Back from the visit to a research group that also runs trial cells for light assembly. They want a four-fingered robotic hand for their arms: a right hand with three fingers and a thumb, and four driven joints in each. We expect to sell 100 a year.

**What it must do**
- Carry 15 kg when palm and fingers enclose the load, with the handle lying at the knuckles.
- Hold 0.3 kg at any fingertip for as long as the task lasts.
- Close a finger from fully back to fully bent within 0.7 s, empty.
- Bend every finger joint to at least 80°, and turn each finger at least 20° to either side for round objects.
- Feel touch in sixteen places, spread over fingertips, finger and thumb faces, and palm.

**What it must fit**
- The arms have the ISO 9409-1-50-4-M6 interface.
- One cable comes from the arm, with an M8 four-pole connector: 24 V and a CAN pair. The supply gives 120 W, so 5 A.
- The cell's stop button cuts the 24 V.
- The arm's budget leaves 1,240 g for the hand.
- From arm flange to straight fingertip, no more than 350 mm. With the fingers straight and the thumb left out, no more than 160 mm wide. Palm and wrist no more than 85 mm deep.

**Where it works**
Dry and indoors, with no washdown. They have torn cables off other grippers, so nothing may run along the outside of the digits. Their own technicians will service it, and want to get at the inside without sending it back.

# The design

**What a fingertip asks of each joint**

0.3 kg is 2.94 N. I lay the digits out at 137 mm from knuckle to fingertip, with links of 43.2, 38.4 and 55.5 mm. The straight finger then asks 2.94 × 0.137 = 0.40 N m at the knuckle (F2), 0.28 at F3 and 0.16 at F4. The turning joint F1 sees up to 0.40 when the bent finger is pushed sideways. The thumb is longer: 0.32 N m at T3, and 0.48 at its swing joint T1.

The 15 kg are 147 N, or 49 N a finger. At the knuckles the lever is short and the palm shares the load, so it sizes the palm's frame more than the motors.

**Sixteen drives, and where they go**

Tendons from motors in the palm would make light fingers. But the last joint's tendon crosses three other joints, and each of them pulls on it. Sixteen drives of the size below would also take 34 × 20 × 24.5 mm × 16 = 267 cm³ of the palm, before frame, board and the thumb's sweep.

I put the drives in the joints instead. Only the three F1 modules and T1 stay in the palm. The other twelve sit in the digits and are part of their structure. The knuckles stand 45.7 mm apart and the outer fingers lean out by 5°, which leaves about 8 mm between the feet of yokes 36 mm wide.

**One module for all joints**

The module is 34 × 20 × 24.5 mm, rated at 0.23 N m with a 0.92 N m peak. Four spur stages give 42/9 × 42/10 × 42/10 × 35/10 = 288.1 : 1. At an assumed efficiency of 0.68, the peak asks 0.92 / (288.1 × 0.68) = 4.7 mN m of the motor.

A coreless motor that fits gives about 1 mN m, or 0.2 N m at the output. One strong enough is some 12 mm longer, and widens every finger. I choose a brushless outrunner in a 12 × 12 mm can, wound to order for 5.1 mN m and 19,000 rpm. That speed gives 66 rpm at the output, just over the 390°/s I want. After 2 s at the peak, the joint board folds the current back to a quarter.

The last wheel's teeth carry 0.92 / 0.007 = 131 N on a 2.5 mm face, so the gears of the last two stages are case-hardened 16MnCr5. The first two wheels are brass.

**A second reduction at the knuckle**

0.23 N m doesn't hold the 0.40 that F2 needs. A larger module would be a second design to make and stock. I add a 2 : 1 stage of 17, 17 and 34 teeth, module 0.5, which gives 0.46 N m rated and 1.84 peak, and a top speed of 195°/s. It also lets the module sit behind the knuckle axis, away from the grasp.

**Shafts that carry a whole digit**

At F3, F4, T3 and T4 the link is held on both sides, by the driven horn and by a free idler disc. Ball bearings do there: at the peak, the last wheel's 131 / cos 20° = 139 N and at most 0.92 / 0.0105 = 88 N from a grasp on the link's pad make 227 N, even if one bearing took it all, against 350 N static. At F1 and T2 the digit stands on one shaft. I estimate 510 and 650 N on its two journals at F2's peak, while the ball bearings that fit are rated at 350 and 386 N static. Phosphor-bronze bushes take those seats; the smaller one bears more, 510 / (4 × 3.6) = 35 MPa. Their wear at that pressure has to be tested. T1 gets a further bearing under the thumb's swing bracket.

Two pegs carry the torque where a link or yoke sits on its disc, so the M1.6 screws there are spared it. At F1 and T2 they and the horn's M3 screw also keep the digit from tilting off its shaft; the preload for that has to be worked out before release.

**From the knuckles to the wrist**

The grasp pushes 147 N backward about 150 mm above the top of the frame's foot. A flat 2.5 mm plate as wide as the 24 mm foot would see 22,000 N mm / 25 mm³ = 880 MPa. The palm frame therefore has a deep rib from foot to middle finger and a shallower one to each outer finger. It is milled from 6061. I estimate 130 MPa in its worst corners against a yield of 240, still to be tested. Yokes and cheeks have small pegs and thin seats, and are 7075.

**Touch as air pressure**

Motor current shows that a finger pushes, but not where. Each touch zone is a hollow silicone pad over a small board with a pressure sensor: four tips, eleven link pads and one palm pad. Under link and palm pads, a 1.5 mm aluminium fork takes a hard grasp past the sensor.

**Cables on the joint axes**

A three-wire harness (24 V, return, data) runs from board to board. It crosses the two-sided joints through the hollow idler, with a loose loop behind it, and runs on in channels inside the cheeks. Each joint board drives its motor and reads a magnet on the output shaft.

Sixteen motors turning at their peak torque would draw more than the supply gives, so the main board holds each digit to 1.5 A and the sum to 4 A.

**What a hundred hands a year can pay for**

That makes 1,600 module cases. They need gear axles placed within 0.04 mm, so I mill them, with both axles' holes and the output bearing's seat in one set-up. Shells, hatch, palm panel, tip backs and nails are sintered in PA12, which needs no tools, and all but the panel are painted. The pads are pressed in silicone in two-part moulds. Motors, ball bearings, pins, screws and the M8 plug are bought.

**Building and opening it**

Modules come first, with the harness plugged in before the idler closes its seat. Fingers are built outward from the knuckle block and hung in their yokes. The digits go on the frame, then the main board and the wrist core with its plug. That skeleton goes on the flange, and the shells close round it. A snap-in hatch opens the wrist without tools; the palm panel comes off with three screws.

**Against the brief**

Length, width, depth and bending are judged without the brakes that Stop asks for, and have to be checked again with them: a brake behind the motor would widen every finger, and the yokes have only about 8 mm between them.

- Length: met, 311.5 mm of 350.
- Width: met, about 141 mm of 160, at the outer fingers' end links.
- Depth: met, about 76 mm of 85.
- Mass: missed. I estimate 1,417 g, 177 g over. Sixteen geared metal modules are the price of having no tendons. I have to ask the buyer whether the arm can take that, and the brakes below on top.
- 15 kg: to be tested. F2's rated torque holds 49 N only within 0.46 / 49 = 9 mm of the knuckle axis. The raised part of the first pad lies about 7 to 18 mm out, so the palm has to take a share; without it F2 works above its rating, and the overload timer cuts in. The brakes named under Stop must close before that, or the load drops.
- 0.3 kg at a fingertip, lasting: missed at full reach. F4 holds it, with 0.16 N m against 0.23. T4 is open: the load asks 2.94 × 0.069 = 0.20, and its link's own weight brings that too near the rating of a motor not yet sampled. F2 has 0.46 N m for the 0.40, but a level finger's own weight adds about 0.1 and takes it past its rating. F1, F3 and T1 to T3 can be asked 0.28 to 0.48 N m against 0.23 rated, and the overload timer then cuts in. Here too the brakes must take over once the joint stands still.
- Closing time: to be tested. At full speed the knuckle, the slowest joint, takes 103° / 195 = 0.53 s; its run-up comes on top.
- Bending and turning: met, at least 92° and 27° each way. The controller keeps neighbours apart. From about 82° some joints fold a pad in, and the controller has to subtract that pressure.
- Sixteen touch zones: met, 4 + 11 + 1 pads.
- Arm interface and connector: met, with four M6 on a 50 mm circle, a 31.5 mm spigot, a 6 mm dowel hole and a four-pole M8 plug.
- 120 W: met by the limit, 4 A × 24 V = 96 W. Not all joints can have their peak at once.
- Cables: missed at the digits' roots. Further out they run inside, but about 10 mm of harness lies bare beside each F1 module, between shell and yoke, and the thumb's harness is open to the side where it crosses T2. All four places need covers, whose clearance to the turning yokes has to be worked out.
- Stop: missed. The button cuts the 24 V, but there are no brakes, so a cut supply lets the load go. Every motor needs a spring-applied brake that closes without current and holds at least 0.92 / 288.1 = 3.2 mN m, with a release by hand for anyone caught. It makes the modules larger and heavier; by how much has to be worked out.
- Dry indoor use: met. The joints have close covers and no seals.
- Service: met for wrist and palm. A module in a finger comes out only after its side plates. For the digits it isn't shown yet: the screws are threadlocked, and some harness plugs lie behind pressed-in idlers. I have to work out how technicians draw those, and with what tool.

The motor is the largest open point: its torque comes from my own sums, and needs a sample.

The model below has neither brakes nor covers yet. Both hold up its release, and so do the screws' preload at F1 and T2 and the buyer's answer on the mass.

design.py (build123d, millimetres) builds the pieces and their assembly, and ends with product, the parts list, where each made piece names the folder of its shop programs. Its other words: bodies: what moves as one, the first standing still; joins: how the copies of a body hold; joints: a tree, each at 0 in the pose drawn; couples: gears, screws, belts and cables; cables: drawn only; order: each copy with the way it comes from, and how far; show: about six seconds of the product at work; stands: false if it is held, hung or bolted down; mounted: what a wall, door or bench holds; bends: pressed aside as the other moves; carries: the load of its use; yearly: how many are made in a year; spec: the ratings, loads, sizes and flows of such a product; drives: what moves each axis; tools: tool points with their payload; tolerances: datums, sizes and fits that matter, by piece. Part 1 of 4:

FILE: design.py
"""Four-fingered robot hand with sixteen driven joints and sixteen air-pressure pads (right hand)."""
from bisect import bisect
from functools import cache
from math import acos, atan2, copysign, cos, degrees, dist, hypot, pi, radians, sin, sqrt, tan

from build123d import *


# ---------------------------------------------------------------- skeleton
FINGER_PITCH, SPLAY = 45.7, 5              # between the knuckle axes; lean of the outer fingers and of the thumb's swing axis
KNUCKLE_Z, KNUCKLE_DROP = 174.4, 2.4       # knuckle axis of the middle finger; the outer two lie lower
FIRST_LINK, MIDDLE_LINK = 43.2, 38.4       # F2 to F3; F3 to F4 and T3 to T4
THUMB_ROOT = (-16.7, 5, 88.5)              # where T1 and T2 cross
THUMB_FACE = 38                            # T1 to the output face of the T2 module
POSE = {"index": (0, 6.5, 15, 15), "middle": (0, 12, 26, 30), "little": (0, 12, 26, 30), "thumb": (16, 48, 30, 32.5)}
FINGER_RANGE = ((-27, 27), (-11, 92), (-10, 98), (-13, 93))  # from the straight digit; the controller keeps neighbours apart
THUMB_RANGE = ((15, 80), (-6, 67), (-11, 94), (-9, 98))
GRASP_KG = 15                              # enclosed by palm and fingers, and lying at the knuckles; no load for the fingers' ends
FINGERTIP_KG = 0.3
RATED, STALL, SPEED = 0.23, 0.92, 390      # N m and degrees a second at a module's output; the current loop limits the torque

# ---------------------------------------------------------------- screws; those that go into metal are set with threadlocker
PITCH = {1.6: 0.35, 2: 0.4, 2.5: 0.45, 3: 0.5, 4: 0.7}
CORE = {1.6: 1.25, 2: 1.6, 2.5: 2.05, 3: 2.5, 4: 3.3}
CLEAR = {1.6: 1.8, 2: 2.4, 2.5: 2.9, 3: 3.4, 4: 4.5, 6: 6.6}
HEAD_BORE = 3.6                            # takes an ISO 7045 M1.6 head, wherever the shank stands in its hole
LEAD_IN = 0.3
INSERT_D, INSERT_L = 3, 3                  # M2 heat-set insert
DOWEL_D, DOWEL_L, DOWEL_BORE = 2, 4, 2.02
PIN_ROOM, LONG_PIN_ROOM = 0.5, 0.7         # spare depth for a pin between blind holes: ISO 2338 and 8734 let it be 0.25 longer, and 0.5 from 12 on

# ---------------------------------------------------------------- drive module: X along its length, Z along the output, the horn on top
NEAR, FAR, HALF_T, FACE, CORNER = 9.5, -24.5, 10, 12.25, 0.7
GEAR_SEAM, REAR_SEAM = 7.25, -6.75
TONGUE_X, TONGUE_L, TONGUE_TOP, SLIT = -8.25, 10.5, -2.3, 0.35        # the slit above the tongue passes a pad's flex lead
CORNER_RELIEF = 3.2
MOUNT_NEAR, MOUNT_FAR, MOUNT_Y = 7.5, -22.5, 8
MOUNTS = [(x, y) for x in (MOUNT_NEAR, MOUNT_FAR) for y in (MOUNT_Y, -MOUNT_Y)]
TIES = [(x, y) for x in (4.3, -19.3) for y in (8.5, -8.5)]
TIE_SEAT = FACE - 1.8
MARK_Z = 5.6                               # dimple that the zeroing fixture seats in
WALL, DECK, CEILING, REAR_FLOOR = 1, 1.7, 8.45, 0.7
CASE_DOWELS = ((7.9, 5.2), (-22.4, -5))    # line the gear cover up with the case
MOTOR_D, MOTOR_L, MOTOR_FACE = 12, 12, 0.7  # the closed can of a brushless outrunner
CAN_WALL, CAN_ENDS, HALL_BOARD = 0.2, (0.5, 1), (11, 0.6)  # front and rear cap; diameter and thickness
STATOR_D, STATOR_L, STATOR_DROP, STATOR_BORE = 9, 5, 3.2, 3  # laminated, with nine slots; its top lies so far under the can's face
COIL_BORE, COIL_D, COIL_END = 4.5, 8.3, 1
AIR_GAP, POLE_T, POLE_OVER, BELL_T, BELL_DROP = 0.15, 0.45, 0.6, 0.5, 0.8  # twelve N42SH magnets in a steel bell; they overhang the stator at both ends
LEDGE, BOARD_T, BOARD_PLAY, BOARD_END = -6, 0.8, 0.1, -9.6  # the board's pocket holds its sensor within 0.15 of the axis
PLUG_WINDOW, SLOT_Y = (-17.6, -7.3, 2.7, 8.4), 4.9  # in the rear cover, over a harness socket; where the harness leaves it
HORN_D, HORN_IN, HORN_OUT, HORN_PCD = 16, 12.45, 14.05, 12
HORN_SEAT, HORN_HEAD_D = 13.85, 6          # recess for the centre screw's head
HORN_PEG_D, HORN_PEG_R = 2, 5.4            # two pegs of the link stand in reamed holes of horn and idler, and take the torque off the screws
SLOT_SOCKET, BORE_SOCKET, SOCKET_Z = (-12.1, 5.55), (1.2, 0), -7.7  # mouths of the joint board's two sockets
MOTOR_PADS, HALL_PADS, FLEX_PADS = ((-8.6, 0.6), (-8.6, -0.6), (-8.6, -1.8)), (-8.6, -4.4), (-6, 0)
SQUARE, SHAFT_END, SHAFT_FOOT, SHAFT_THREAD = 4, 13.75, -2.4, 5   # the shaft's square is a press fit, which the centre screw draws home
END_FLOAT, TIP_RELIEF_D, TIP_RELIEF = 0.1, 13.8, 0.3  # of the shaft between its bearings; recess for the tips of the horn screws
MAGNET_D, MAGNET_H = 6, 1.5                # 0.75 off the angle sensor, where it gives about 75 mT
HOLDER_D, HOLDER_FLOOR, HOLDER_RIM, HOLDER_STEM = 7, 0.6, 1.2, (2.5, 2)  # brass cup that keeps the magnet off the steel
# Bearings: bore, outside, width, diameter and width of the flange. Static ratings: F694 350 N, MF148 386 N, MF106 218 N
F694, MF148, MF128, MF106, MR106, MR85 = (4, 11, 4, 12.5, 1), (8, 14, 3.5, 15.6, 0.8), (8, 12, 2.5, 13.6, 0.6), (6, 10, 2.5, 11.2, 0.6), (6, 10, 2.5, 0, 0), (5, 8, 2, 0, 0)
# A digit stands on its F1 or T2 shaft alone, where F2's peak brings 510 and 650 N: in those modules bronze bushes take the ball bearings' seats, and bear 35 and 23 MPa.
ROOT_BUSHES, BUSH_EDGE = {"Case bush": (F694, 4.03, 0.3), "Cover bush": (MF148, 8.01, 0)}, 0.1  # outer sizes, bore, and how much shorter: the magnet's holder stays clear
FLANGE_ROOM, BOARD_ROOM = 0.3, DECK - F694[2]
LINER, LONG_LINER = (6, 5.6, 4), (5, 4.6, 6)   # nylon bushes for the harness: outside, bore, length; both pass its plug of 4.2 x 1.2
PIN_D, PIN_BORE, PIN_TOP, PIN_LENGTHS = 1.2, 1.25, 10.7, (12, 10)  # the gears' two axles, bonded upright in the case
PRESS, RING_PRESS, JOURNAL_PRESS = 0.02, 0.01, 0.004  # interference of a hub or bush; of a bearing in its N7 seat, and on its k5 journal
BUSH_PRESS = 0.04                          # of a root bush in its aluminium seat; it closes the bore by about 0.01
SLIP = 0.02                                # play of a pilot, or of a journal that is bonded
PAIR_SLIP = 0.04                           # of two pegs that stand in two round holes: it takes up the scatter of their distance
# Spur stages from the motor out: module, pinion, wheel, profile shift. 288.1 : 1 in all; the last two stages are case-hardened, and all run in lithium grease with MoS2
STAGES = ((0.3, 9, 42, 0.4), (0.3, 10, 42, 0.4), (0.3, 10, 42, 0.4), (0.4, 10, 35, 0.4))
BACKLASH = 0.06                            # times the module
AXLE_FIT, AXLE_ZONE = (0, 0.035), 0.04     # size and position of the axles' seats and of the gears' bores: they keep the fine teeth in mesh
# Compound gears: foot, underside of the wheel, top of the wheel, top of the pinion, hub diameter
COMPOUNDS = ((1.75, 1.8, 2.8, 4, 2.38), (1.75, 2.95, 3.95, 7.2, 2.38), (4.05, 4.1, 5.65, 8.4, 3))
WHEELS = ("Brass wheel", "Brass wheel", "Steel wheel")
OUTPUT_WHEEL = (5.8, 8.3)
CENTRES = [m * (pinion + wheel) / 2 for m, pinion, wheel, _ in STAGES]


def polar(origin, length, angle):
    return (origin[0] + length * cos(radians(angle)), origin[1] + length * sin(radians(angle)))


PIN_A = (-CENTRES[3], 0)
PIN_B = polar(PIN_A, CENTRES[2], 172.5)
MOTOR_AT = polar(PIN_A, CENTRES[0], 194)
HORN_PEGS = [polar((0, 0), HORN_PEG_R, angle) for angle in (135, 225)]

# ---------------------------------------------------------------- links: X along the hinge, Y toward the grasping side, Z toward the tip
LINK_HALF, PLATE_OUT, CHEEK_IN, CHEEK_END = 9.5, 16.25, 12.6, 8.8
PLATE_SEAT, CHEEK_SEAT = 13.25, 14.95      # where the heads of module screws and of horn screws bear
PLATE_GAP = 10.3                           # a side plate ends this far from the next axis
CHANNEL_W, CHANNEL_FLOOR = 6.2, 15.55      # harness channel in the cheeks
HORN_HOLES = [(HORN_PCD / 2, 0), (-HORN_PCD / 2, 0), (0, -HORN_PCD / 2)]
YOKE_HOLES = [(y, -z) for y, z in HORN_HOLES]
YOKE_OUT, YOKE_IN, YOKE_HALF, YOKE_R, YOKE_FOOT = 18, 15.3, 7.5, 9, -22
BASE_H, BASE_R, BASE_SEAT, BASE_HOLE_Y, BASE_HOLE_Z = 4.6, 9.5, 1.5, 5.2, 2.4
BASE_RELIEF = 0.5                          # of the base's round at the back: the knuckle's module swings over it when the finger bends back
PEG_D, PEG_R, BASE_PEG_L = 3, 5, 1         # pegs take the torque off the screws: two from each cheek into wheel or hub, two from the base into each cheek
PEG_FLOAT = 0.1                            # one of the base's two pegs stands in a slot, which takes up so much error in their distance
BASE_GAP = BASE_SEAT - HORN_OUT + FACE     # from a yoke base's underside to its module's face
THUMB_YOKE_IN, THUMB_YOKE_OUT, THUMB_YOKE_FOOT, YOKE_SEAT = 13.35, 17.75, -19.1, 16.5
THUMB_KNUCKLE = THUMB_FACE - BASE_GAP - THUMB_YOKE_FOOT
KNUCKLE_AT = (-16.5, -5.9)                 # output axis of the F2 module, behind the knuckle axis
KNUCKLE_GEARS = (0.5, 17, 17, 34)          # module, pinion, idler, wheel: 2 : 1
KNUCKLE_BEARINGS = {1: MF106, -1: F694}    # harness side; gear side, where the teeth and the grasp bring up to 295 N
KNUCKLE_CUT, KNUCKLE_BACK = 9.4, (14.5, 15)  # clearance round the yoke's head; outer faces of gear plate and harness plate
BOSS_R, BOSS_OUT, BULGE_OUT, GEAR_ROOM = 6, 18.5, 16.9, 15.3
BULGE_R, GUSSET_HOLE = 6.7, (-13, 16.6)    # the bulge over the gears slopes into the plate at 45 degrees
BOSS_BEARING, PINION_BORE = 15.4, 4.5      # the pinion's outer bearing begins here; bore of its journal
KNUCKLE_PINION_TOP, IDLER_GEAR, IDLER_GEAR_BORE, BUSH_BORE = 15.1, (12.35, 15.15), 4, 2.03
GUSSET = 9
BLOCK_TOP = FIRST_LINK + FAR
BLOCK_SCREW, BLOCK_WAY = (8, 16.5), (0.5, 11.6)
BLOCK_DOWELS = ((7, 11.8), (-3.8, 16.6))   # fix the centres of idler and wheel
KNUCKLE_MOUNTS = [(KNUCKLE_AT[0] - y, KNUCKLE_AT[1] - x) for x, y in MOUNTS if (x, y) != (MOUNT_NEAR, -MOUNT_Y)]
FIRST_MOUNTS = [(y, FIRST_LINK + MOUNT_FAR) for y in (MOUNT_Y, -MOUNT_Y)]
TO_IDLER, TO_WHEEL = (KNUCKLE_GEARS[0] * (KNUCKLE_GEARS[2] + z) / 2 for z in (KNUCKLE_GEARS[1], KNUCKLE_GEARS[3]))
KNUCKLE_SPAN = hypot(*KNUCKLE_AT)
IDLER_AT = polar((0, 0), TO_WHEEL, degrees(atan2(KNUCKLE_AT[1], KNUCKLE_AT[0]) - acos((TO_WHEEL ** 2 + KNUCKLE_SPAN ** 2 - TO_IDLER ** 2) / (2 * TO_WHEEL * KNUCKLE_SPAN))))
IDLER_SOCKET = (KNUCKLE_AT[1] - IDLER_AT[1], KNUCKLE_AT[0] - IDLER_AT[0])  # the same place on the module's gear cover
IDLER_PIN_L, IDLER_PIN_FOOT = 6, 10.45     # bonded in the gear plate; its other end slips into the gear cover

# ---------------------------------------------------------------- fingertip, from the underside of its base
TIP_AT, THUMB_TIP_AT = 14, 27.5            # beyond F4 and T4
TIP_R, TIP_BASE_H, TIP_EAR, TIP_EAR_TOP, TIP_EAR_OUT = 14, 4.7, 7.7, 9, 15.6
TIP_BEVEL = 0.6                            # on the edge that leans on the pad below at full bend
TIP_HOLE_Y, TIP_HOLE_Z, TIP_SCREW_Y, TIP_SCREW_SEAT = 5.9, 2.2, 10.8, 2.2
TIP_ROWS = ((13.6, 9), (13.5, 16), (13.1, 24), (11.7, 31.5), (8.3, 37.8), (0, 41.5))  # radius, height
TIP_PAD_FOOT, TIP_PAD_ROUND, TIP_PAD_WALL, TIP_BACK_WALL = 12, 3.5, 1.8, 3.9
TIP_TONGUE, TIP_TONGUE_L, TIP_GROOVE, TIP_GROOVE_L, TIP_SHOULDER = (1.95, 3.15), 1.7, (2.1, 3), 2.5, 1.2  # seal: from and to, under the outer form; 25% squeeze
TIP_NOSE, TIP_NOSE_L = (2.25, 2.85), 2.2   # the tongue's thin edge leads it into the groove
NAIL_EDGE, NAIL_T, TIP_RIB = ((5.8, 13), (5.4, 35), (8.4, 39)), 1.2, 0.4  # half width and height of foot, waist and shoulder, where the nail's sides would meet the rib
NAIL_FLARE = 25                            # its sides open toward the back, so that neither nail nor recess has a knife edge
TIP_BOARD_D, TIP_WINDOW_D, TIP_BOARD_Z, TIP_SOCKET = 15, 11.5, 5, 5.6

# ---------------------------------------------------------------- link pad: X from its thick end toward the joint, Z off the link
PAD_L, PAD_W, PAD_H, PAD_LOW, PAD_CREST, PAD_TOE, PAD_WALL = 21, 24.2, 6, 3.2, 11, 18, 1
PAD_START, FIRST_PAD_TOP = -21.5, 18       # thick end on a module, from its axis; the same on the knuckle block
PAD_LIP, PAD_LIP_W, CARRIER_H = 0.85, 0.8, 0.6  # the board squeezes the lip by 29% on the link's face
PAD_LIP_MORE = 0.8                         # along the sides the lip is wider, and so seals past the notch of a module's screw
PAD_BOARD_T = 0.6                          # carrier, board and roof together stay under the 2.47 that the next module leaves at full bend
PAD_SENSOR_X, PAD_LEAD_X, PAD_SOCKET_Y = 4.2, 15.5, -4.5  # the last is the socket's mouth
PAD_SOCKET, LEAD_WINDOW = (3.5, 3.15, 0.5), (5, -8.2, 4.5)  # Hirose FH64MA-7S-0.25SHW: width, depth, height; the window round it and its lead: width, from, to
GUARD, GUARD_SLOT, GUARD_T = (1.3, 5.8, 5.5), (2.5, 1.9), 1.5  # takes the grasp past the sensor, and stays 1.5 from the fingertip's base at full bend: from, to, half width; its slot's end and half width

# ---------------------------------------------------------------- thumb swing bracket: Y up the T1 axis, Z along the thumb
SWING_TOP, SWING_ROOF, SWING_FLOOR, SWING_BOTTOM, SWING_LUG, LUG_R = 15.5, 13, -11, -13, -19, 6
SWING_WALL, SWING_ARM = 3, 34
SWING_WINDOW = 4.5                         # depth of the harness way: through the wall, and on through the thin ends of the hollow's corners
PIVOT_TOP, PIVOT_FOOT, PIVOT_R, PIVOT_HALF, PIVOT_SCREW = -25.2, -32, 7, 6, 3.2  # its foot on the frame is narrower than its round

# ---------------------------------------------------------------- palm frame and wrist
SHELF_T, PLATE_BACK, PLATE_FRONT, BEAM_FRONT, BEAM_T = 3, -11, -8.5, -24.7, 3
RIB_X, RIB_ROOT_X, RIB_FRONT, RIB_BLEND = 4, 2, 5, 3.2  # carries the payload's moment from the middle finger's shelf down to the foot
BRANCH_W, BRANCH_Y, BRANCH_KNEE, FORK_Z = 3, (-15, -5), (30.2, 98.5), 40  # a rib to each outer shelf, between the main board and the thumb's sweep
BRANCH_HIP = (-20.2, 53)                   # the index finger's rib passes between the pivot block and the shell's boss
SPINE_X, FOOT_BACK, FOOT_FRONT, FOOT_TOP = (-17, 7), -16, 9.5, 31.5
FOOT_SCREWS, FOOT_DOWELS = [(x, y) for x in (-12.5, 2.5) for y in (-11, 5)], ((-5, -13), (-5, 6.5))
MAIN_BOARD, MAIN_BOARD_Z, MAIN_HOLES, STANDOFF, MAIN_T = (64, 40), 80, (28, 16), 5, 1.6
MAIN_SOCKETS = {"index": (-21.5, 19.5), "thumb": (-12.2, 19.5), "middle": (0, 19.5), "little": (21, 19.5), "roll": (-12, 2), "plug": (4, -19), "lamp": (17, -19.5), "palm": (17, 8)}  # mouths
POST_D, POST_BLEND = 5.5, 2.1
INLET_PEG = 4.6                            # from the inlet socket's mouth to its peg
SHELL_SCREWS = ((22, 112), (-42, 114))     # clamp the frame between the shells, under the palm panel
WRIST_R, FLANGE_H, SPIGOT_R, SPIGOT_TOP, CORE_R, CORE_DECK, CORE_TOP = 33.5, 7.3, 27, 16.5, 31.2, 17, 20
COLLAR_HOLE_Z, COLLAR_HOLE_D, COLLAR_SEAT = 12.2, 6, 30.4
ISO_PCD, ISO_PILOT, ISO_PILOT_L, ISO_DOWEL, ISO_SEAT = 50, 31.5, 4, 6, 11  # tool side of ISO 9409-1-50-4-M6: an h7 spigot and an H7 dowel hole
FLANGE_BORE, PILOT_BORE, FLANGE_WEB = 42, 25, 3.3
HEAD_NOTCH_W, HEAD_NOTCH_TOP = 12, 10      # in the core's skirt, over the heads of four ISO 4762 M6
PLUG_WALL, PLUG_AT, PLUG_TOP, PLUG_TAIL = (18.5, 21.5), (-8, 29), 37, 4
LAMP_AT, LAMP_Y, LAMP_LEGS = (12.4, 35.1), -20.4, 2.5

# ---------------------------------------------------------------- shell: height, half width, depth of back, depth of front, fullness of back and front
SHELL_ROWS = ((FLANGE_H, WRIST_R, WRIST_R, WRIST_R, 2, 2), (24, WRIST_R, WRIST_R, WRIST_R, 2, 2), (30, 32.3, 29.5, 28.5, 2.1, 2.05), (36, 31, 27.3, 24.8, 2.3, 2.15),
              (43, 31.8, 27.5, 23.5, 2.5, 2.1), (50, 36.5, 28.7, 26.5, 2.8, 2.2), (60, 45.2, 30.8, 31, 3.1, 2.4), (75, 52, 34.4, 35, 3.5, 2.6), (95, 56.2, 39, 39, 3.9, 2.6),
              (120, 59.3, 42, 40, 4.1, 2.6), (134, 60, 41.5, 40, 4.1, 2.6), (144, 59.6, 39.2, 40, 4.1, 2.6), (150, 57.8, 35.5, 39, 4.1, 2.6), (158, 50.5, 28, 36, 4.1, 2.6))
SHELL_WALL, RIM_Z = 2, 142.5
HOOD = ((-15, RIM_Z), (-20, 143.7), (-24, 147), (-28, 153), (-31, 157.3))  # the back rises behind the knuckles: y, z
PALM_Y, PALM_Z, PALM_TILT, PANEL_T, PANEL_LEDGE = 16, 138, 4.5, 2, 1.5
PANEL_TOP, PANEL_EDGE = 139.5, ((54.8, 139.5), (54, 120), (51.7, 100), (45.2, 75), (33.2, 57), (20, 49), (0, 46))
PANEL_SCREWS = ((27, 136), (-27, 136), (0, 53.5))
THUMB_GAP = ((-70, 105.5), (-8, 105.5), (-5, 59.5), (-70, 54))  # x, z
THUMB_GAP_BACK = -8
PALM_PAD = (((-50, 129.5), 9), ((44, 129.5), 8), ((42, 97), 70), ((30, 65), 8), ((-1.5, 65), 6), ((-1.5, 110.5), 12), ((-50, 110.5), 9))  # corner, radius
PALM_PAD_H, PALM_PAD_WALL, PALM_BEAD = 6, 1.5, 0.6
PALM_RIM, PALM_GROOVE, PALM_SQUEEZE = 1, 1.2, 0.25  # the groove squeezes the pad's rim by 17%
PALM_BARB, PALM_BARB_H = 0.5, 0.7          # the rim's foot hooks under the groove's outer wall
PALM_BOARD_AT, PROP_Z = (10, 97), 84
NECK_SCREW, NECK_SEAT, NECK_RECESS = (25, 45.2), 4, 6.5
NECK_PILOT, NECK_PILOT_SEAT = 5, 5.6       # round the neck screws, from the front shell into the back shell
SHELL_HOLE, SHELL_RECESS = 2.6, 4.7        # ISO 273 coarse for M2, as two prints scatter against each other; for a head in a post
RECESS = ((-15, 22.5), (15.5, 22.5), (15.5, 37), (-19, 37))   # for the plug: y, z
HATCH = ((-16.5, 22.5), (15.5, 22.5), (15.5, 38.5), (-21.8, 38.5))
HATCH_GAP, PRY_SLOT = 0.3, (12, 0.6)
NAIL_NOTCH = 2.2                           # behind each slot the hatch is half as thick for so far: a nail hooks there, and the barb has room to yield
HOOK_W, HOOK_L, HOOK_T, HOOK_ARM, BARB = 4, 10, 1.2, (3.2, 6.7), 0.6  # the arm lies from and to so far behind the wall
BARB_LEAD, BARB_RETURN = 30, 40            # ramps for going in and for coming out
HATCH_STOPS = ((13.3, 19, -21.5), (-23, -16.3, -19.5))  # behind its ends: y from and to, x

UP = (Align.CENTER, Align.CENTER, Align.MIN)
DOWN = (Align.CENTER, Align.CENTER, Align.MAX)


# ================================================================ features that many pieces share
def level(z):
    return Plane.XY.offset(z)


def side(x):
    """A plane across the hinge, on which a sketch has the link's Y and Z."""
    return Plane.YZ.offset(x)


def front(y):
    """A plane on which a sketch has X and Z; it looks toward -Y."""
    return Plane.XZ.offset(-y)


def span(x0, x1, y0, y1, radius=0):
    with BuildSketch() as sketch:
        with Locations(((x0 + x1) / 2, (y0 + y1) / 2)):
            Rectangle(abs(x1 - x0), abs(y1 - y0))
        if radius:
            fillet(sketch.vertices(), radius)
    return sketch.sketch


def outline(*corners):
    """A polygon; a corner given as ((x, y), radius) is rounded."""
    points = [c[0] if isinstance(c[0], tuple) else c for c in corners]
    if sum(a[0] * b[1] - a[1] * b[0] for a, b in zip(points, points[1:] + points[:1])) < 0:
        points.reverse()
    with BuildSketch() as sketch:
        Polygon(*points, align=None)
        for at, radius in (c for c in corners if isinstance(c[0], tuple)):
            fillet(sketch.vertices().sort_by_distance((*at, 0))[0], radius)
    return sketch.sketch


def discs(d, *centres):
    with BuildSketch() as sketch:
        with Locations(*(centres or [(0, 0)])):
            Circle(d / 2)
    return sketch.sketch


def turned(*profile):
    """A body of revolution about Z through (radius, z)."""
    with BuildPart() as body:
        revolve(Plane.XZ * outline(*profile), Axis.Z)
    return body.part


@cache
def bore(d, depth, lead=LEAD_IN):
    """Cutter for a flat-bottomed seat that goes down from z = 0, with its lead-in."""
    return turned((0, 0), (d / 2 + lead, 0), (d / 2, -lead), (d / 2, -depth), (0, -depth))


def seat_for(bearing):
    """Cutter for a plain bearing's seat."""
    return bore(bearing[1] - RING_PRESS, bearing[2])


def flanged_seat(bearing, depth, room=None, sunk=0):
    """Cutter for a seat that goes through, with the recess for the bearing's flange."""
    r, rim, floor = (bearing[1] - RING_PRESS) / 2, (room or bearing[3] + FLANGE_ROOM) / 2, -sunk - bearing[4]
    return turned((0, 0), (rim, 0), (rim, floor), (r + LEAD_IN, floor), (r, floor - LEAD_IN), (r, -depth), (0, -depth))


def dowel_hole():
    return bore(DOWEL_BORE, (DOWEL_L + PIN_ROOM) / 2)


def reamed(d, depth):
    """Cutter for a blind reamed hole that goes down from z = 0, with the drill's run-on and point."""
    core, floor = d / 2 - 0.1, -depth - 1
    return turned((0, 0), (d / 2 + LEAD_IN, 0), (d / 2, -LEAD_IN), (d / 2, -depth), (core, -depth), (core, floor), (0, floor - core * tan(radians(20))))


def peg(length, d=PEG_D, play=PAIR_SLIP):
    """A pilot that stands up from z = 0."""
    r = (d - play) / 2
    return turned((0, 0), (r, 0), (r, length - LEAD_IN), (r - LEAD_IN, length), (0, length))


def journal_r(bearing):
    return (bearing[0] + JOURNAL_PRESS) / 2


@cache
def tapped(d, depth):
    """Cutter for a blind thread that goes down from z = 0, with the tap drill's run-on and point."""
    core, floor = CORE[d] / 2, -depth - 2 * PITCH[d]
    return turned((0, 0), (d / 2, 0), (d / 2, -depth), (core, -depth), (core, floor), (0, floor - core * tan(radians(20))))


def sink(cutter, plane, *centres):
    """The cutter at each centre on the plane."""
    return [plane.location * Pos(*centre) * cutter for centre in centres or [(0, 0)]]


def facing(origin, normal):
    return Plane(origin, z_dir=normal)


@cache
def teeth(module, count, shift=0):
    """Involute spur gear, 20 degrees, with a tooth on +X."""
    pitch, pressure = module * count / 2, radians(20)
    base, tip, root = pitch * cos(pressure), pitch + module * (1 + shift), pitch - module * (1.25 - shift)
    start = max(base, root)

    def half(r):
        angle = acos(min(base / r, 1))
        return degrees((pi / 2 + 2 * shift * tan(pressure) - BACKLASH) / count + tan(pressure) - pressure - tan(angle) + angle)

    edges = []
    for k in range(count):
        def at(r, way, tooth=k):
            return Vector(*polar((0, 0), r, 360 * tooth / count + way * half(r)))
        for way in (-1, 1):
            edges.append(Edge.make_three_point_arc(at(start, way), at((start + tip) / 2, way), at(tip, way)))
            if start > root:
                edges.append(Edge.make_line(at(root, way), at(start, way)))
        edges += [Edge.make_line(at(tip, -1), at(tip, 1)), Edge.make_line(at(root, 1), at(root, -1, k + 1))]
    face = Face(Wire(edges))
    return face if face.normal_at().Z > 0 else -face


def notches(centres, edge):
    """Counterbores that run out to the nearer edge at y = +-edge."""
    with BuildSketch() as sketch:
        for y, z in centres:
            with Locations((y, z)):
                Circle(HEAD_BORE / 2)
            add(span(y, copysign(edge + 1, y), z - HEAD_BORE / 2, z + HEAD_BORE / 2))
    return sketch.sketch


# ================================================================ drive module
def module_outline():
    with BuildSketch() as sketch:
        add(span(FAR, NEAR, -HALF_T, HALF_T))
        chamfer(sketch.vertices(), CORNER)
    return sketch.sketch


def gear_room():
    with BuildSketch() as sketch:
        Circle((MF148[3] + FLANGE_ROOM) / 2)
        add(span(-17.5, 2.5, WALL - HALF_T, HALF_T - WALL, 2.1))
        add(discs(13.4, PIN_B))
    return sketch.sketch


def board_room(start, end):
    with BuildSketch() as sketch:
        add(span(start, 2.5, WALL - HALF_T, HALF_T - WALL, 1.6))
        add(span(-1, end, -6, 6, 1.6))
    return sketch.sketch


def rear_room():
    with BuildSketch() as sketch:
        add(board_room(-17.5, NEAR - WALL))
        add(span(-23.5, -10, -3, 6, 2.1))
        add(discs(MOTOR_D + 0.2, MOTOR_AT))
    return sketch.sketch


@cache
def make_case():
    with BuildPart() as case:
        extrude(level(REAR_SEAM) * module_outline(), GEAR_SEAM - REAR_SEAM)
        extrude(level(DECK) * gear_room(), GEAR_SEAM - DECK, mode=Mode.SUBTRACT)
        with BuildSketch(level(REAR_SEAM)):  # pocket that locates the board
            add(board_room(BOARD_END - BOARD_PLAY, NEAR - WALL))
            add(span(-17.5, -5, 1.2, HALF_T - WALL, 1.6))
        extrude(amount=LEDGE - REAR_SEAM, mode=Mode.SUBTRACT)
        extrude(level(LEDGE) * board_room(-8.2, 7.5), BOARD_ROOM - LEDGE, mode=Mode.SUBTRACT)  # for the board's parts; its ledges bear on bare laminate
        extrude(level(LEDGE) * span(-8.2, TONGUE_X + TONGUE_L / 2, -HALF_T, HALF_T), BOARD_ROOM - LEDGE, mode=Mode.SUBTRACT)
        for way in (1, -1):  # notches for the rear cover's tongues
            extrude(level(REAR_SEAM) * span(TONGUE_X - TONGUE_L / 2, TONGUE_X + TONGUE_L / 2, way * (HALF_T - WALL - 0.05), way * HALF_T), TONGUE_TOP - REAR_SEAM, mode=Mode.SUBTRACT)
            with BuildSketch(level(REAR_SEAM)):  # lets the tongue's corner in
                add(span(TONGUE_X - TONGUE_L / 2, -6, way * (HALF_T - WALL - CORNER_RELIEF / 2), way * (HALF_T + CORNER_RELIEF), CORNER_RELIEF / 2))
            extrude(amount=TONGUE_TOP - REAR_SEAM, mode=Mode.SUBTRACT)
        extrude(level(REAR_SEAM) * discs(MOTOR_D + 0.05, MOTOR_AT), MOTOR_FACE - REAR_SEAM, mode=Mode.SUBTRACT)
        extrude(level(LEDGE) * span(-17.5, -11, 4.8, HALF_T - WALL, 2.05), MOTOR_FACE - LEDGE, mode=Mode.SUBTRACT)  # lightening
        add(sink(flanged_seat(F694, F694[2]), level(DECK)) + sink(dowel_hole(), level(GEAR_SEAM), *CASE_DOWELS), mode=Mode.SUBTRACT)
        for d, centres in ((3.8, [MOTOR_AT]), (CLEAR[1.6], TIES), (2.4, MOUNTS)):
            extrude(level(REAR_SEAM) * discs(d, *centres), GEAR_SEAM - REAR_SEAM, mode=Mode.SUBTRACT)
        for at, length in zip((PIN_A, PIN_B), PIN_LENGTHS):
            extrude(level(DECK) * discs(PIN_BORE, at), PIN_TOP - length - DECK, mode=Mode.SUBTRACT)
        with Locations(facing((NEAR, 0, MARK_Z), (1, 0, 0))):
            Cone(0, 1.1, 1.1, align=DOWN, mode=Mode.SUBTRACT)
    return case.part


@cache
def make_gear_cover():
    def under(z):
        return Plane((0, 0, z), x_dir=(1, 0, 0), z_dir=(0, 0, -1))

    post = discs(3.6, PIN_B)  # over the second gear
    with BuildPart() as cover:
        extrude(level(GEAR_SEAM) * module_outline(), FACE - GEAR_SEAM)
        with BuildSketch(level(GEAR_SEAM)):
            add(gear_room())
            add(post, mode=Mode.SUBTRACT)
        extrude(amount=CEILING - GEAR_SEAM, mode=Mode.SUBTRACT)
        with BuildSketch(level(CEILING)):  # lightening, clear of the screws' seats
            add([span(-16.5, -10.8, WALL - HALF_T, HALF_T - WALL, 2.1), discs(11, PIN_B)])
            add(post, mode=Mode.SUBTRACT)
        extrude(amount=FACE - WALL - CEILING, mode=Mode.SUBTRACT)
        add(sink(flanged_seat(MF148, FACE - CEILING), under(CEILING)) + sink(dowel_hole(), under(GEAR_SEAM), *((x, -y) for x, y in CASE_DOWELS)), mode=Mode.SUBTRACT)
        for (x, y), mouth in ((PIN_A, CEILING), (PIN_B, GEAR_SEAM)):
            add(sink(bore(PIN_BORE, PIN_TOP + LONG_PIN_ROOM - mouth), under(mouth), (x, -y)), mode=Mode.SUBTRACT)
        for d, centres in ((CLEAR[1.6], TIES), (1.6, MOUNTS)):
            extrude(level(GEAR_SEAM) * discs(d, *centres), FACE - GEAR_SEAM, mode=Mode.SUBTRACT)
        extrude(level(FACE) * discs(DOWEL_BORE, IDLER_SOCKET), IDLER_PIN_FOOT - PIN_ROOM - FACE, mode=Mode.SUBTRACT)  # for the knuckle idler's pin
        extrude(level(TIE_SEAT) * mirror(notches([(y, x) for x, y in TIES], HALF_T), Plane((0, 0, 0), z_dir=(1, -1, 0)), mode=Mode.PRIVATE), FACE - TIE_SEAT, dir=(0, 0, 1), mode=Mode.SUBTRACT)
    return cover.part


@cache
def make_rear_cover():
    """One harness socket lies under its window, the other under the idler's seat."""
    floor, seat, board = REAR_FLOOR - FACE, MF128[2] + TIP_RELIEF - FACE, LEDGE - BOARD_T - 0.2
    with BuildPart() as cover:
        extrude(level(-FACE) * module_outline(), FACE + REAR_SEAM)
        extrude(level(seat) * rear_room(), FACE, mode=Mode.SUBTRACT)
        with BuildSketch(level(floor)):  # deeper behind the motor
            add(rear_room())
            add(span(-7.3, NEAR, -HALF_T, HALF_T), mode=Mode.SUBTRACT)
        extrude(amount=REAR_SEAM - floor, mode=Mode.SUBTRACT)
        for way in (1, -1):
            extrude(level(REAR_SEAM) * span(TONGUE_X - TONGUE_L / 2 + 0.05, TONGUE_X + TONGUE_L / 2 - 0.05, way * (HALF_T - WALL), way * HALF_T), TONGUE_TOP - SLIT - REAR_SEAM)
        with BuildSketch(level(seat)):  # three keepers under the board's bare rim
            add([span(-5.5, -3.5, way * 8.1, way * (HALF_T - WALL)) for way in (1, -1)])
            add(span(7.6, NEAR - WALL, -1.5, 1.5))
        extrude(amount=board - seat)
        add(sink(flanged_seat(MF128, seat + FACE, sunk=TIP_RELIEF), facing((0, 0, -FACE), (0, 0, -1))), mode=Mode.SUBTRACT)
        extrude(level(-FACE) * discs(1.6, *TIES, *MOUNTS), FACE + REAR_SEAM, mode=Mode.SUBTRACT)
        extrude(level(-FACE) * span(*PLUG_WINDOW, 1.6), REAR_FLOOR, mode=Mode.SUBTRACT)
    return cover.part


@cache
def make_wheel(k):
    """Wheel of compound gear k, pressed on its pinion's hub."""
    module, _, count, shift = STAGES[k]
    _, bottom, top, _, hub = COMPOUNDS[k]
    with BuildPart() as wheel:
        extrude(teeth(module, count, -shift), top - bottom)
        add(sink(bore(hub, top - bottom, 0.1), level(top - bottom)), mode=Mode.SUBTRACT)
    return wheel.part


def pinion_hub(k):
    """The wheel's seat; a long foot under it is thinner, to pass the motor's pinion."""
    foot, bottom, shoulder, _, hub = COMPOUNDS[k]
    r = (hub + PRESS) / 2
    lead = [(r - 0.2, foot), (r - 0.2, bottom - 0.1), (r, bottom + 0.1)] if bottom - foot > 0.5 else [(r - 0.1, foot), (r, foot + 0.1)]
    return [*lead, (r, shoulder)]


@cache
def make_pinion(k):
    module, count, _, shift = STAGES[k + 1]
    foot, _, shoulder, top, _ = COMPOUNDS[k]
    with BuildPart() as pinion:
        extrude(level(shoulder) * teeth(module, count, shift), top - shoulder)
        add(turned((0, foot), *pinion_hub(k), (0, shoulder)))
        extrude(level(foot) * discs(PIN_BORE), top - foot, mode=Mode.SUBTRACT)
    return pinion.part


def shaft_profile():
    """The upper journal slips into its ball bearing and is bonded, so that the gear cover closes without force. Both journals are hard, to run in bushes too."""
    r, journal, collar, corner = (MF148[0] - SLIP) / 2, journal_r(F694), CEILING - END_FLOAT, 0.7 * SQUARE
    return [(0, SHAFT_FOOT), (journal - LEAD_IN, SHAFT_FOOT), (journal, SHAFT_FOOT + LEAD_IN), (journal, DECK), (journal + 0.3, DECK), (journal + 0.3, OUTPUT_WHEEL[0]), (r + 0.5, OUTPUT_WHEEL[0]),
            (r + 0.5, collar), (r, collar), (r, HORN_IN - LEAD_IN), (r - LEAD_IN, HORN_IN), (corner, HORN_IN), (corner, SHAFT_END - LEAD_IN), (corner - LEAD_IN, SHAFT_END), (0, SHAFT_END)]


@cache
def make_output_shaft():
    module, _, count, shift = STAGES[3]
    with BuildPart() as shaft:
        add(turned(*shaft_profile()))
        extrude(level(OUTPUT_WHEEL[0]) * teeth(module, count, -shift), OUTPUT_WHEEL[1] - OUTPUT_WHEEL[0])
        with BuildSketch(level(HORN_IN)):  # the square that drives the horn
            Circle(MF148[0])
            Rectangle(SQUARE + PRESS, SQUARE + PRESS, mode=Mode.SUBTRACT)
        extrude(amount=SHAFT_END - HORN_IN, mode=Mode.SUBTRACT)
        add(sink(tapped(3, SHAFT_THREAD), level(SHAFT_END)), mode=Mode.SUBTRACT)
        extrude(level(SHAFT_FOOT) * discs(HOLDER_STEM[0]), HOLDER_STEM[1] + 0.2, mode=Mode.SUBTRACT)
    return shaft.part


def root_bush_profile(name):
    (_, outside, width, flange, flange_width), hole, foot = ROOT_BUSHES[name]
    r, under = (outside - RING_PRESS + BUSH_PRESS) / 2, width - flange_width
    return [(hole / 2, foot), (r - LEAD_IN, foot), (r, foot + LEAD_IN), (r, under), (flange / 2, under), (flange / 2, width), (hole / 2 + BUSH_EDGE, width), (hole / 2, width - BUSH_EDGE)]


@cache
def make_root_bush(name):
    """Its flanged end takes the shaft's thrust; it runs in the gears' grease."""
    with BuildPart() as bush:
        add(turned(*root_bush_profile(name)))
    return bush.part


def holder_profile():
    stem, cup, floor = (HOLDER_STEM[0] - SLIP) / 2, (MAGNET_D + 0.05) / 2, SHAFT_FOOT - HOLDER_FLOOR
    top, rim = SHAFT_FOOT + HOLDER_STEM[1], floor - HOLDER_RIM
    return [(0, top), (stem - LEAD_IN, top), (stem, top - LEAD_IN), (stem, SHAFT_FOOT), (HOLDER_D / 2, SHAFT_FOOT), (HOLDER_D / 2, rim), (cup + LEAD_IN, rim), (cup, rim + LEAD_IN), (cup, floor), (0, floor)]


@cache
def make_magnet_holder():
    with BuildPart() as holder:
        add(turned(*holder_profile()))
    return holder.part


@cache
def square_seat(depth):
    """Cutter for the broached hole that takes the shaft's square; it goes down from z = 0, and its flats have a lead-in."""
    half = SQUARE / 2
    with BuildPart() as seat:
        Box(SQUARE, SQUARE, depth, align=DOWN)
        Cone(half - LEAD_IN, half + LEAD_IN, 2 * LEAD_IN, align=DOWN)
    return seat.part


HORN_UNDERSIDE = Plane((0, 0, HORN_IN), x_dir=(1, 0, 0), z_dir=(0, 0, -1))


def screw_circle():
    return discs(1.6, *(polar((0, 0), HORN_PCD / 2, 90 * k) for k in range(4)))


@cache
def make_horn():
    r = HORN_D / 2 - 0.02
    with BuildPart() as horn:
        add(turned((0, HORN_IN), (r, HORN_IN), (r, HORN_OUT - LEAD_IN), (r - LEAD_IN, HORN_OUT), (HORN_HEAD_D / 2, HORN_OUT), (HORN_HEAD_D / 2, HORN_SEAT), (0, HORN_SEAT)))
        add(sink(square_seat(HORN_SEAT - HORN_IN), HORN_UNDERSIDE), mode=Mode.SUBTRACT)
        for holes in (screw_circle(), discs(HORN_PEG_D, *HORN_PEGS)):
            extrude(level(HORN_IN) * holes, HORN_OUT - HORN_IN, mode=Mode.SUBTRACT)
    return horn.part


def hub_profile(bearing, outer, hole, sunk=0):
    """A disc on a journal; by its hole the harness passes on the joint's axis."""
    r, journal, shoulder = HORN_D / 2 - 0.02, journal_r(bearing), FACE - sunk
    foot = shoulder - bearing[2]
    return [(hole / 2, foot), (journal - LEAD_IN, foot), (journal, foot + LEAD_IN), (journal, shoulder), (journal + 0.4, shoulder), (journal + 0.4, HORN_IN), (r, HORN_IN),
            (r, outer - LEAD_IN), (r - LEAD_IN, outer), (hole / 2, outer)]


IDLER_PROFILE, KNUCKLE_HUB_PROFILE = hub_profile(MF128, HORN_OUT, LINER[0], TIP_RELIEF), hub_profile(KNUCKLE_BEARINGS[1], YOKE_IN, LONG_LINER[0])
WHEEL_JOURNAL = hub_profile(KNUCKLE_BEARINGS[-1], YOKE_IN, 0)[:6]


@cache
def make_idler():
    with BuildPart() as idler:
        add(turned(*IDLER_PROFILE))
        for holes in (screw_circle(), discs(HORN_PEG_D, *HORN_PEGS)):
            extrude(level(HORN_IN) * holes, HORN_OUT - HORN_IN, mode=Mode.SUBTRACT)
    return idler.part


BOARD_SIDE, BOARD_NOSE = HALF_T - WALL - BOARD_PLAY, NEAR - WALL - BOARD_PLAY
JOINT_BOARD = ((BOARD_END, 1 - BOARD_SIDE), (BOARD_END + 1, -BOARD_SIDE), (1.4, -BOARD_SIDE), (2.4, 1 - BOARD_SIDE), (2.4, -5.9), (BOARD_NOSE - 1, -5.9), (BOARD_NOSE, -4.9), (BOARD_NOSE, 4.9), (BOARD_NOSE - 1, 5.9),
               (2.4, 5.9), (2.4, BOARD_SIDE - 1), (1.4, BOARD_SIDE), (-12.2, BOARD_SIDE), (-12.2, 2.7), (-11.8, 2.3), (BOARD_END, 2.3))


@cache
def make_joint_board():
    with BuildPart() as board:
        extrude(outline(*JOINT_BOARD), BOARD_T)
    return board.part


# ================================================================ knuckle: the added 2 : 1 stage and its housing
def pinion_journal():
    r, top = journal_r(MR106), BOSS_BEARING + MR106[2] - 0.1
    return [(r - LEAD_IN, top), (r, top - LEAD_IN), (r, KNUCKLE_PINION_TOP)]


@cache
def make_knuckle_pinion():
    """Its hollow journal runs in the gear plate's boss, so that the teeth don't overhang the module's bearings; that bearing also keeps it on the square."""
    with BuildPart() as pinion:
        extrude(level(HORN_IN) * teeth(KNUCKLE_GEARS[0], KNUCKLE_GEARS[1]), KNUCKLE_PINION_TOP - HORN_IN)
        add(turned(*pinion_journal(), (0, KNUCKLE_PINION_TOP), (0, pinion_journal()[0][1])))
        extrude(level(HORN_OUT) * discs(PINION_BORE), BOSS_OUT - HORN_OUT, mode=Mode.SUBTRACT)
        add(sink(square_seat(HORN_OUT - HORN_IN), HORN_UNDERSIDE), mode=Mode.SUBTRACT)
    return pinion.part


@cache
def make_knuckle_idler():
    with BuildPart() as idler:
        extrude(level(IDLER_GEAR[0]) * teeth(KNUCKLE_GEARS[0], KNUCKLE_GEARS[2]), IDLER_GEAR[1] - IDLER_GEAR[0])
        extrude(discs(IDLER_GEAR_BORE), GEAR_ROOM, mode=Mode.SUBTRACT)
    return idler.part


def bush_profile():
    r, (foot, top) = (IDLER_GEAR_BORE + PRESS) / 2, IDLER_GEAR
    return [(BUSH_BORE / 2, foot), (r - LEAD_IN, foot), (r, foot + LEAD_IN), (r, top), (BUSH_BORE / 2, top)]


@cache
def make_idler_bush():
    with BuildPart() as bush:
        add(turned(*bush_profile()))
    return bush.part


PEG_HOLES = [polar((0, 0), PEG_R, angle) for angle in (135, 315)]


@cache
def make_knuckle_wheel():
    with BuildPart() as wheel:
        add(turned(*WHEEL_JOURNAL, (0, HORN_IN)))
        extrude(level(HORN_IN) * teeth(KNUCKLE_GEARS[0], KNUCKLE_GEARS[3]), YOKE_IN - HORN_IN)
        for holes in (screw_circle(), discs(PEG_D, *PEG_HOLES)):
            extrude(level(HORN_IN) * holes, YOKE_IN - HORN_IN, mode=Mode.SUBTRACT)
    return wheel.part

@cache
def make_knuckle_hub():
    with BuildPart() as hub:
        add(turned(*KNUCKLE_HUB_PROFILE))
        for holes in (screw_circle(), discs(PEG_D, *PEG_HOLES)):
            extrude(level(HORN_IN) * holes, YOKE_IN - HORN_IN, mode=Mode.SUBTRACT)
    return hub.part


@cache
def make_knuckle_block():
    back, room = KNUCKLE_AT[0] + HALF_T + 0.1, (F694[2] - FACE, 8.6)
    with BuildPart() as block:
        with BuildSketch(side(-FACE)):
            add(outline((back, BLOCK_TOP), (HALF_T, BLOCK_TOP), ((HALF_T, KNUCKLE_AT[1] - NEAR), HALF_T), ((back, KNUCKLE_AT[1] - NEAR), 1)))
        extrude(amount=2 * FACE)
        extrude(front(back) * span(*room, -7.5, 14.2, 2.6), back - 8.6, mode=Mode.SUBTRACT)  # harness room
        extrude(front(back) * span(*room, -13.5, 0, 2.6), back - 3.5, mode=Mode.SUBTRACT)
        extrude(front(back) * span(1, 3.9, FIRST_PAD_TOP - PAD_LEAD_X - 3, FIRST_PAD_TOP - PAD_LEAD_X + 3, 1.4), back - HALF_T, mode=Mode.SUBTRACT)  # way of the first pad's lead
        extrude(front(back) * span(-6.2, 6.2, 0, BLOCK_TOP - 1.2, 2.6), back - 8.6, mode=Mode.SUBTRACT)
        extrude(side(6) * discs(LONG_LINER[0], BLOCK_WAY), FACE - 6, mode=Mode.SUBTRACT)
        for way in (1, -1):
            def on(y, z):
                return facing((way * FACE, y, z), (way, 0, 0))
            add(sink(flanged_seat(KNUCKLE_BEARINGS[way], FACE, TIP_RELIEF_D), on(0, 0)) + sink(tapped(1.6, 4), on(*BLOCK_SCREW)), mode=Mode.SUBTRACT)
            add([hole for at in BLOCK_DOWELS for hole in sink(dowel_hole(), on(*at))], mode=Mode.SUBTRACT)
    return block.part


def first_plate_outline():
    rear, foot, top = KNUCKLE_AT[0] - HALF_T + 0.3, KNUCKLE_AT[1] - NEAR + 0.3, FIRST_LINK - PLATE_GAP
    with BuildSketch() as shape:
        add(outline(((rear, foot), 1), (-11.4, foot), (-KNUCKLE_CUT, -5), (-KNUCKLE_CUT, 0), (0, 0), (0, KNUCKLE_CUT), (LINK_HALF, KNUCKLE_CUT), ((LINK_HALF, top), 0.5), ((-LINK_HALF, top), 0.5),
                    ((-LINK_HALF, BLOCK_TOP + GUSSET), 2.1), ((-LINK_HALF - GUSSET, BLOCK_TOP), 2.1), ((rear, BLOCK_TOP), 1)))
        Circle(KNUCKLE_CUT, mode=Mode.SUBTRACT)
    return shape.sketch


def first_plate(back):
    """Side plate of a finger's first link, on the +X side: it ties the F2 module, the knuckle block and the F3 module."""
    with BuildSketch() as thick:
        add(first_plate_outline())
        add(span(-LINK_HALF, LINK_HALF, 0, FIRST_LINK), mode=Mode.INTERSECT)
    with BuildPart() as plate:
        extrude(side(FACE) * first_plate_outline(), back - FACE)
        extrude(side(FACE) * thick.sketch, PLATE_OUT - FACE)
    return plate.part


def first_plate_holes():
    screws = KNUCKLE_MOUNTS + FIRST_MOUNTS + [BLOCK_SCREW]
    with BuildSketch() as seats:
        add(discs(HEAD_BORE, *screws))
        add(span(MOUNT_Y - HEAD_BORE / 2, LINK_HALF + 1, BLOCK_SCREW[1], FIRST_MOUNTS[0][1]))
        add(notches([BLOCK_SCREW, FIRST_MOUNTS[0]], LINK_HALF))
        add(notches([m for m in KNUCKLE_MOUNTS if m[0] < KNUCKLE_AT[0]], HALF_T - KNUCKLE_AT[0]))
        for y, z in (m for m in KNUCKLE_MOUNTS if m[0] < KNUCKLE_AT[0]):
            add(span(y - 3, y + HEAD_BORE / 2, z, z + copysign(3, z)))
        add(span(-LINK_HALF - 1.9, -MOUNT_Y, BLOCK_SCREW[1] - 1.6, FIRST_MOUNTS[0][1] + HEAD_BORE / 2, 1.5))
    with BuildPart() as holes:
        extrude(side(FACE) * discs(CLEAR[1.6], *screws), PLATE_SEAT - FACE)
        extrude(side(PLATE_SEAT) * seats.sketch, BOSS_OUT)
        for at in BLOCK_DOWELS:
            add(sink(dowel_hole(), facing((FACE, *at), (-1, 0, 0))))
    return holes.part


@cache
def make_harness_plate():
    with BuildPart() as plate:
        add(first_plate(KNUCKLE_BACK[1]))
        add(first_plate_holes(), mode=Mode.SUBTRACT)
        way = outline(((-23, -9), 2), ((-13, -9), 2), (-13, 4), (-8, 9), (-3.5, 10.2), ((4.6, 10.2), 1.6), (4.6, 19), (6, 23), ((6, 31.6), 1.6), ((-1, 31.6), 1.6), (-1, 16), (-2.8, 14.2), ((-23, 14.2), 2))
        extrude(side(FACE) * way, 1.5, mode=Mode.SUBTRACT)  # harness way
    return plate.part


def bulge_foot():
    """Where the bulge's slope meets the plate: round both gears, and on along the plate's step as far as the screws' recess."""
    step = -LINK_HALF - PLATE_OUT + KNUCKLE_BACK[0]
    with BuildSketch() as foot:
        add(discs(2 * (BULGE_R + BULGE_OUT - KNUCKLE_BACK[0]), IDLER_AT, KNUCKLE_AT))
        add(span(step, 0, 0, FIRST_MOUNTS[0][1]))
        fillet([v for v in foot.vertices() if v.X < step + 0.1 and v.Y < BLOCK_SCREW[1]], 1)
    return foot.sketch


@cache
def make_gear_plate():
    module, _, idler, _ = KNUCKLE_GEARS
    with BuildPart() as bulge:
        extrude(side(KNUCKLE_BACK[0]) * bulge_foot(), BULGE_OUT - KNUCKLE_BACK[0], taper=45)
        with BuildSketch(side(PLATE_OUT)):
            add(span(-LINK_HALF, 0, 0, FIRST_LINK))
            add(discs(2 * BULGE_R + 0.2, IDLER_AT), mode=Mode.SUBTRACT)
        extrude(amount=BULGE_OUT - PLATE_OUT, mode=Mode.SUBTRACT)
        extrude(side(FACE) * first_plate_outline(), BOSS_OUT, mode=Mode.INTERSECT)
    with BuildPart() as plate:
        add([first_plate(KNUCKLE_BACK[0]), bulge.part])
        extrude(side(FACE) * discs(2 * BOSS_R, KNUCKLE_AT), BOSS_OUT - FACE)
        chamfer(plate.faces().sort_by(Axis.X)[-1].edges(), 0.4)
        add(first_plate_holes(), mode=Mode.SUBTRACT)
        extrude(side(PLATE_SEAT) * discs(CLEAR[1.6], GUSSET_HOLE), BOSS_OUT - FACE, mode=Mode.SUBTRACT)
        extrude(side(FACE) * discs(module * (idler + 2) + 0.6, IDLER_AT), GEAR_ROOM - FACE, mode=Mode.SUBTRACT)  # gear room
        extrude(side(FACE) * discs(MR106[1] + 0.05, KNUCKLE_AT), BOSS_BEARING + MR106[2] - FACE, mode=Mode.SUBTRACT)  # the bearing finds its place before its bond cures
        extrude(side(FACE) * discs(MR106[1] - 1.4, KNUCKLE_AT), BOSS_BEARING + MR106[2] + 0.1 - FACE, mode=Mode.SUBTRACT)
        extrude(side(FACE) * discs(DOWEL_BORE, IDLER_AT), IDLER_PIN_FOOT + IDLER_PIN_L - FACE, mode=Mode.SUBTRACT)
        mirror(about=Plane.YZ, mode=Mode.REPLACE)
    return plate.part


# ================================================================ yokes and side plates
@cache
def make_yoke_base():
    with BuildPart() as base:
        with BuildSketch():
            Rectangle(2 * HORN_OUT, 2 * YOKE_HALF)
            Circle(BASE_R)
            add(span(-HORN_OUT, HORN_OUT, 0, BASE_R))
            add(span(11.2, HORN_OUT + 3, -1.3, 1.3, 1.2), mode=Mode.SUBTRACT)  # harness way
        extrude(amount=BASE_H)
        extrude(level(BASE_H) * span(-BASE_R, BASE_R, -BASE_R - 1, -YOKE_HALF), -BASE_RELIEF, mode=Mode.SUBTRACT)
        add(sink(bore(HORN_D, BASE_SEAT), facing((0, 0, 0), (0, 0, -1))), mode=Mode.SUBTRACT)
        extrude(discs(CHANNEL_W), BASE_SEAT + 1.6, mode=Mode.SUBTRACT)
        for x, y in HORN_PEGS:
            add(sink(peg(BASE_SEAT, HORN_PEG_D), facing((-y, x, BASE_SEAT), (0, 0, -1))))
        with Locations(level(BASE_H)):
            with PolarLocations(HORN_PCD / 2, 4):
                CounterBoreHole(CLEAR[1.6] / 2, HEAD_BORE / 2, BASE_H - BASE_SEAT - CHEEK_SEAT + HORN_OUT)
        for way in (1, -1):
            for y in (BASE_HOLE_Y, -BASE_HOLE_Y):
                end = facing((way * HORN_OUT, y, BASE_HOLE_Z), (way, 0, 0))
                add(sink(peg(BASE_PEG_L, play=SLIP), end))
                add(sink(tapped(1.6, BASE_PEG_L + 4.2), end.offset(BASE_PEG_L)), mode=Mode.SUBTRACT)
    return base.part


def screw_holes(centres, seat, seats=None):
    """Cutter for M1.6 screws along X, whose heads bear at x = seat."""
    with BuildPart() as holes:
        extrude(side(FACE) * discs(CLEAR[1.6], *centres), seat - FACE)
        extrude(side(seat) * (seats or discs(HEAD_BORE, *centres)), BOSS_OUT - FACE)
    return holes.part


def base_holes(foot):
    return [(y, foot + BASE_HOLE_Z) for y in (BASE_HOLE_Y, -BASE_HOLE_Y)]


def base_seats(foot):
    """Cutters for a cheek's foot: the base's two screws, and the seats of the pegs round them. One is round; the other is a slot that opens into the harness way."""
    depth, z, end = BASE_PEG_L + 0.1, foot + BASE_HOLE_Z, -BASE_HOLE_Y - PEG_FLOAT
    with BuildPart() as seats:
        add([seat for y in (BASE_HOLE_Y, end) for seat in sink(bore(PEG_D, depth), facing((HORN_OUT, y, z), (-1, 0, 0)))])
        extrude(side(HORN_OUT) * span(end, 0, z - PEG_D / 2, z + PEG_D / 2), depth)
    return [screw_holes(base_holes(foot), YOKE_SEAT), seats.part]


@cache
def make_yoke_cheek():
    with BuildPart() as cheek:
        with BuildSketch(side(YOKE_IN)):
            Circle(YOKE_R)
            add(span(-YOKE_HALF, YOKE_HALF, YOKE_FOOT, 0))
        extrude(amount=YOKE_OUT - YOKE_IN)
        extrude(side(HORN_OUT) * span(-YOKE_HALF, YOKE_HALF, YOKE_FOOT, -10.5), YOKE_IN - HORN_OUT)
        extrude(side(HORN_OUT) * span(-1.7, 1.7, YOKE_FOOT - 2, 2, 1.6), YOKE_IN + 1.5 - HORN_OUT, mode=Mode.SUBTRACT)  # harness way
        for x, y in PEG_HOLES:
            add(sink(peg(YOKE_IN - HORN_OUT), facing((YOKE_IN, y, -x), (-1, 0, 0))))
        add([screw_holes(YOKE_HOLES, YOKE_SEAT), *base_seats(YOKE_FOOT)], mode=Mode.SUBTRACT)
    return cheek.part


def horn_pegs(way=1):
    """A cheek's two pegs; way: where the horn's X points along the cheek's Z."""
    return [pilot for x, y in HORN_PEGS for pilot in sink(peg(HORN_OUT - CHEEK_IN, HORN_PEG_D), facing((HORN_OUT, y, way * x), (-1, 0, 0)))]


def handed(part, way):
    with BuildPart() as piece:
        add(part)
        if way < 0:
            mirror(about=Plane.YZ, mode=Mode.REPLACE)
    return piece.part


@cache
def make_thumb_cheek(way):
    foot, half = THUMB_YOKE_FOOT, CHEEK_END - 0.3
    with BuildPart() as cheek:
        extrude(side(THUMB_YOKE_IN) * outline((-half, foot), (half, foot), (half, foot + BASE_H), ((5.5, foot + BASE_H), 1.6), ((5.5, -7), 3), ((half, -3.5), 3), ((half, half), half - 1), ((-half, half), 1)), THUMB_YOKE_OUT - THUMB_YOKE_IN)
        extrude(side(THUMB_YOKE_IN) * span(-HALF_T, HALF_T, foot, -HALF_T), HORN_OUT - THUMB_YOKE_IN, mode=Mode.SUBTRACT)
        add(sink(bore(HORN_D, HORN_OUT - THUMB_YOKE_IN, 0.1), facing((THUMB_YOKE_IN, 0, 0), (-1, 0, 0))), mode=Mode.SUBTRACT)  # centres it on horn or idler
        extrude(side(THUMB_YOKE_IN) * span(-CHANNEL_W / 2, CHANNEL_W / 2, foot - 3, CHANNEL_W / 2, CHANNEL_W / 2 - 0.1), CHANNEL_FLOOR - THUMB_YOKE_IN, mode=Mode.SUBTRACT)  # harness way
        add(horn_pegs(-1))
        add([screw_holes(YOKE_HOLES, YOKE_SEAT), *base_seats(foot)], mode=Mode.SUBTRACT)
    return handed(cheek.part, way)


def horn_seat(reach):
    """Cutter for a cheek's inner face: the horn's recess, and the harness channel as far as z = reach."""
    with BuildPart() as seat:
        add(sink(bore(HORN_D, HORN_OUT - CHEEK_IN), facing((CHEEK_IN, 0, 0), (-1, 0, 0))))
        extrude(side(FACE) * span(-CHANNEL_W / 2, CHANNEL_W / 2, -CHANNEL_W / 2, reach, CHANNEL_W / 2 - 0.1), CHANNEL_FLOOR - FACE)
    return seat.part


def cheek_end(back):
    return [((6.7, 6), 3), ((CHEEK_END, 3), 3), ((CHEEK_END, -CHEEK_END), CHEEK_END - 0.1), ((back, -CHEEK_END), 2)]


@cache
def make_link_plate(way):
    """Side plate of a finger's middle link; turned end for end, of the thumb's first link."""
    top, mounts = MIDDLE_LINK - PLATE_GAP, [(y, MIDDLE_LINK + MOUNT_FAR) for y in (MOUNT_Y, -MOUNT_Y)]
    with BuildPart() as plate:
        extrude(side(FACE) * outline(((-LINK_HALF, top), 0.5), ((LINK_HALF, top), 0.5), (LINK_HALF, 14.3), ((6.7, 11.5), 3), *cheek_end(-LINK_HALF)), PLATE_OUT - FACE)
        extrude(side(FACE) * span(-HALF_T, HALF_T, -HALF_T, MIDDLE_LINK + FAR), CHEEK_IN - FACE, mode=Mode.SUBTRACT)
        add(horn_seat(top - 3), mode=Mode.SUBTRACT)
        add(horn_pegs())
        extrude(side(FACE) * span(-5.7, 5.7, 15, top - 1, 2.1), CHANNEL_FLOOR - FACE, mode=Mode.SUBTRACT)
        add([screw_holes(HORN_HOLES, CHEEK_SEAT), screw_holes(mounts, PLATE_SEAT, notches(mounts, LINK_HALF))], mode=Mode.SUBTRACT)
    return handed(plate.part, way)


def tip_holes(tip):
    return [(y, tip + TIP_HOLE_Z) for y in (TIP_HOLE_Y, -TIP_HOLE_Y)]
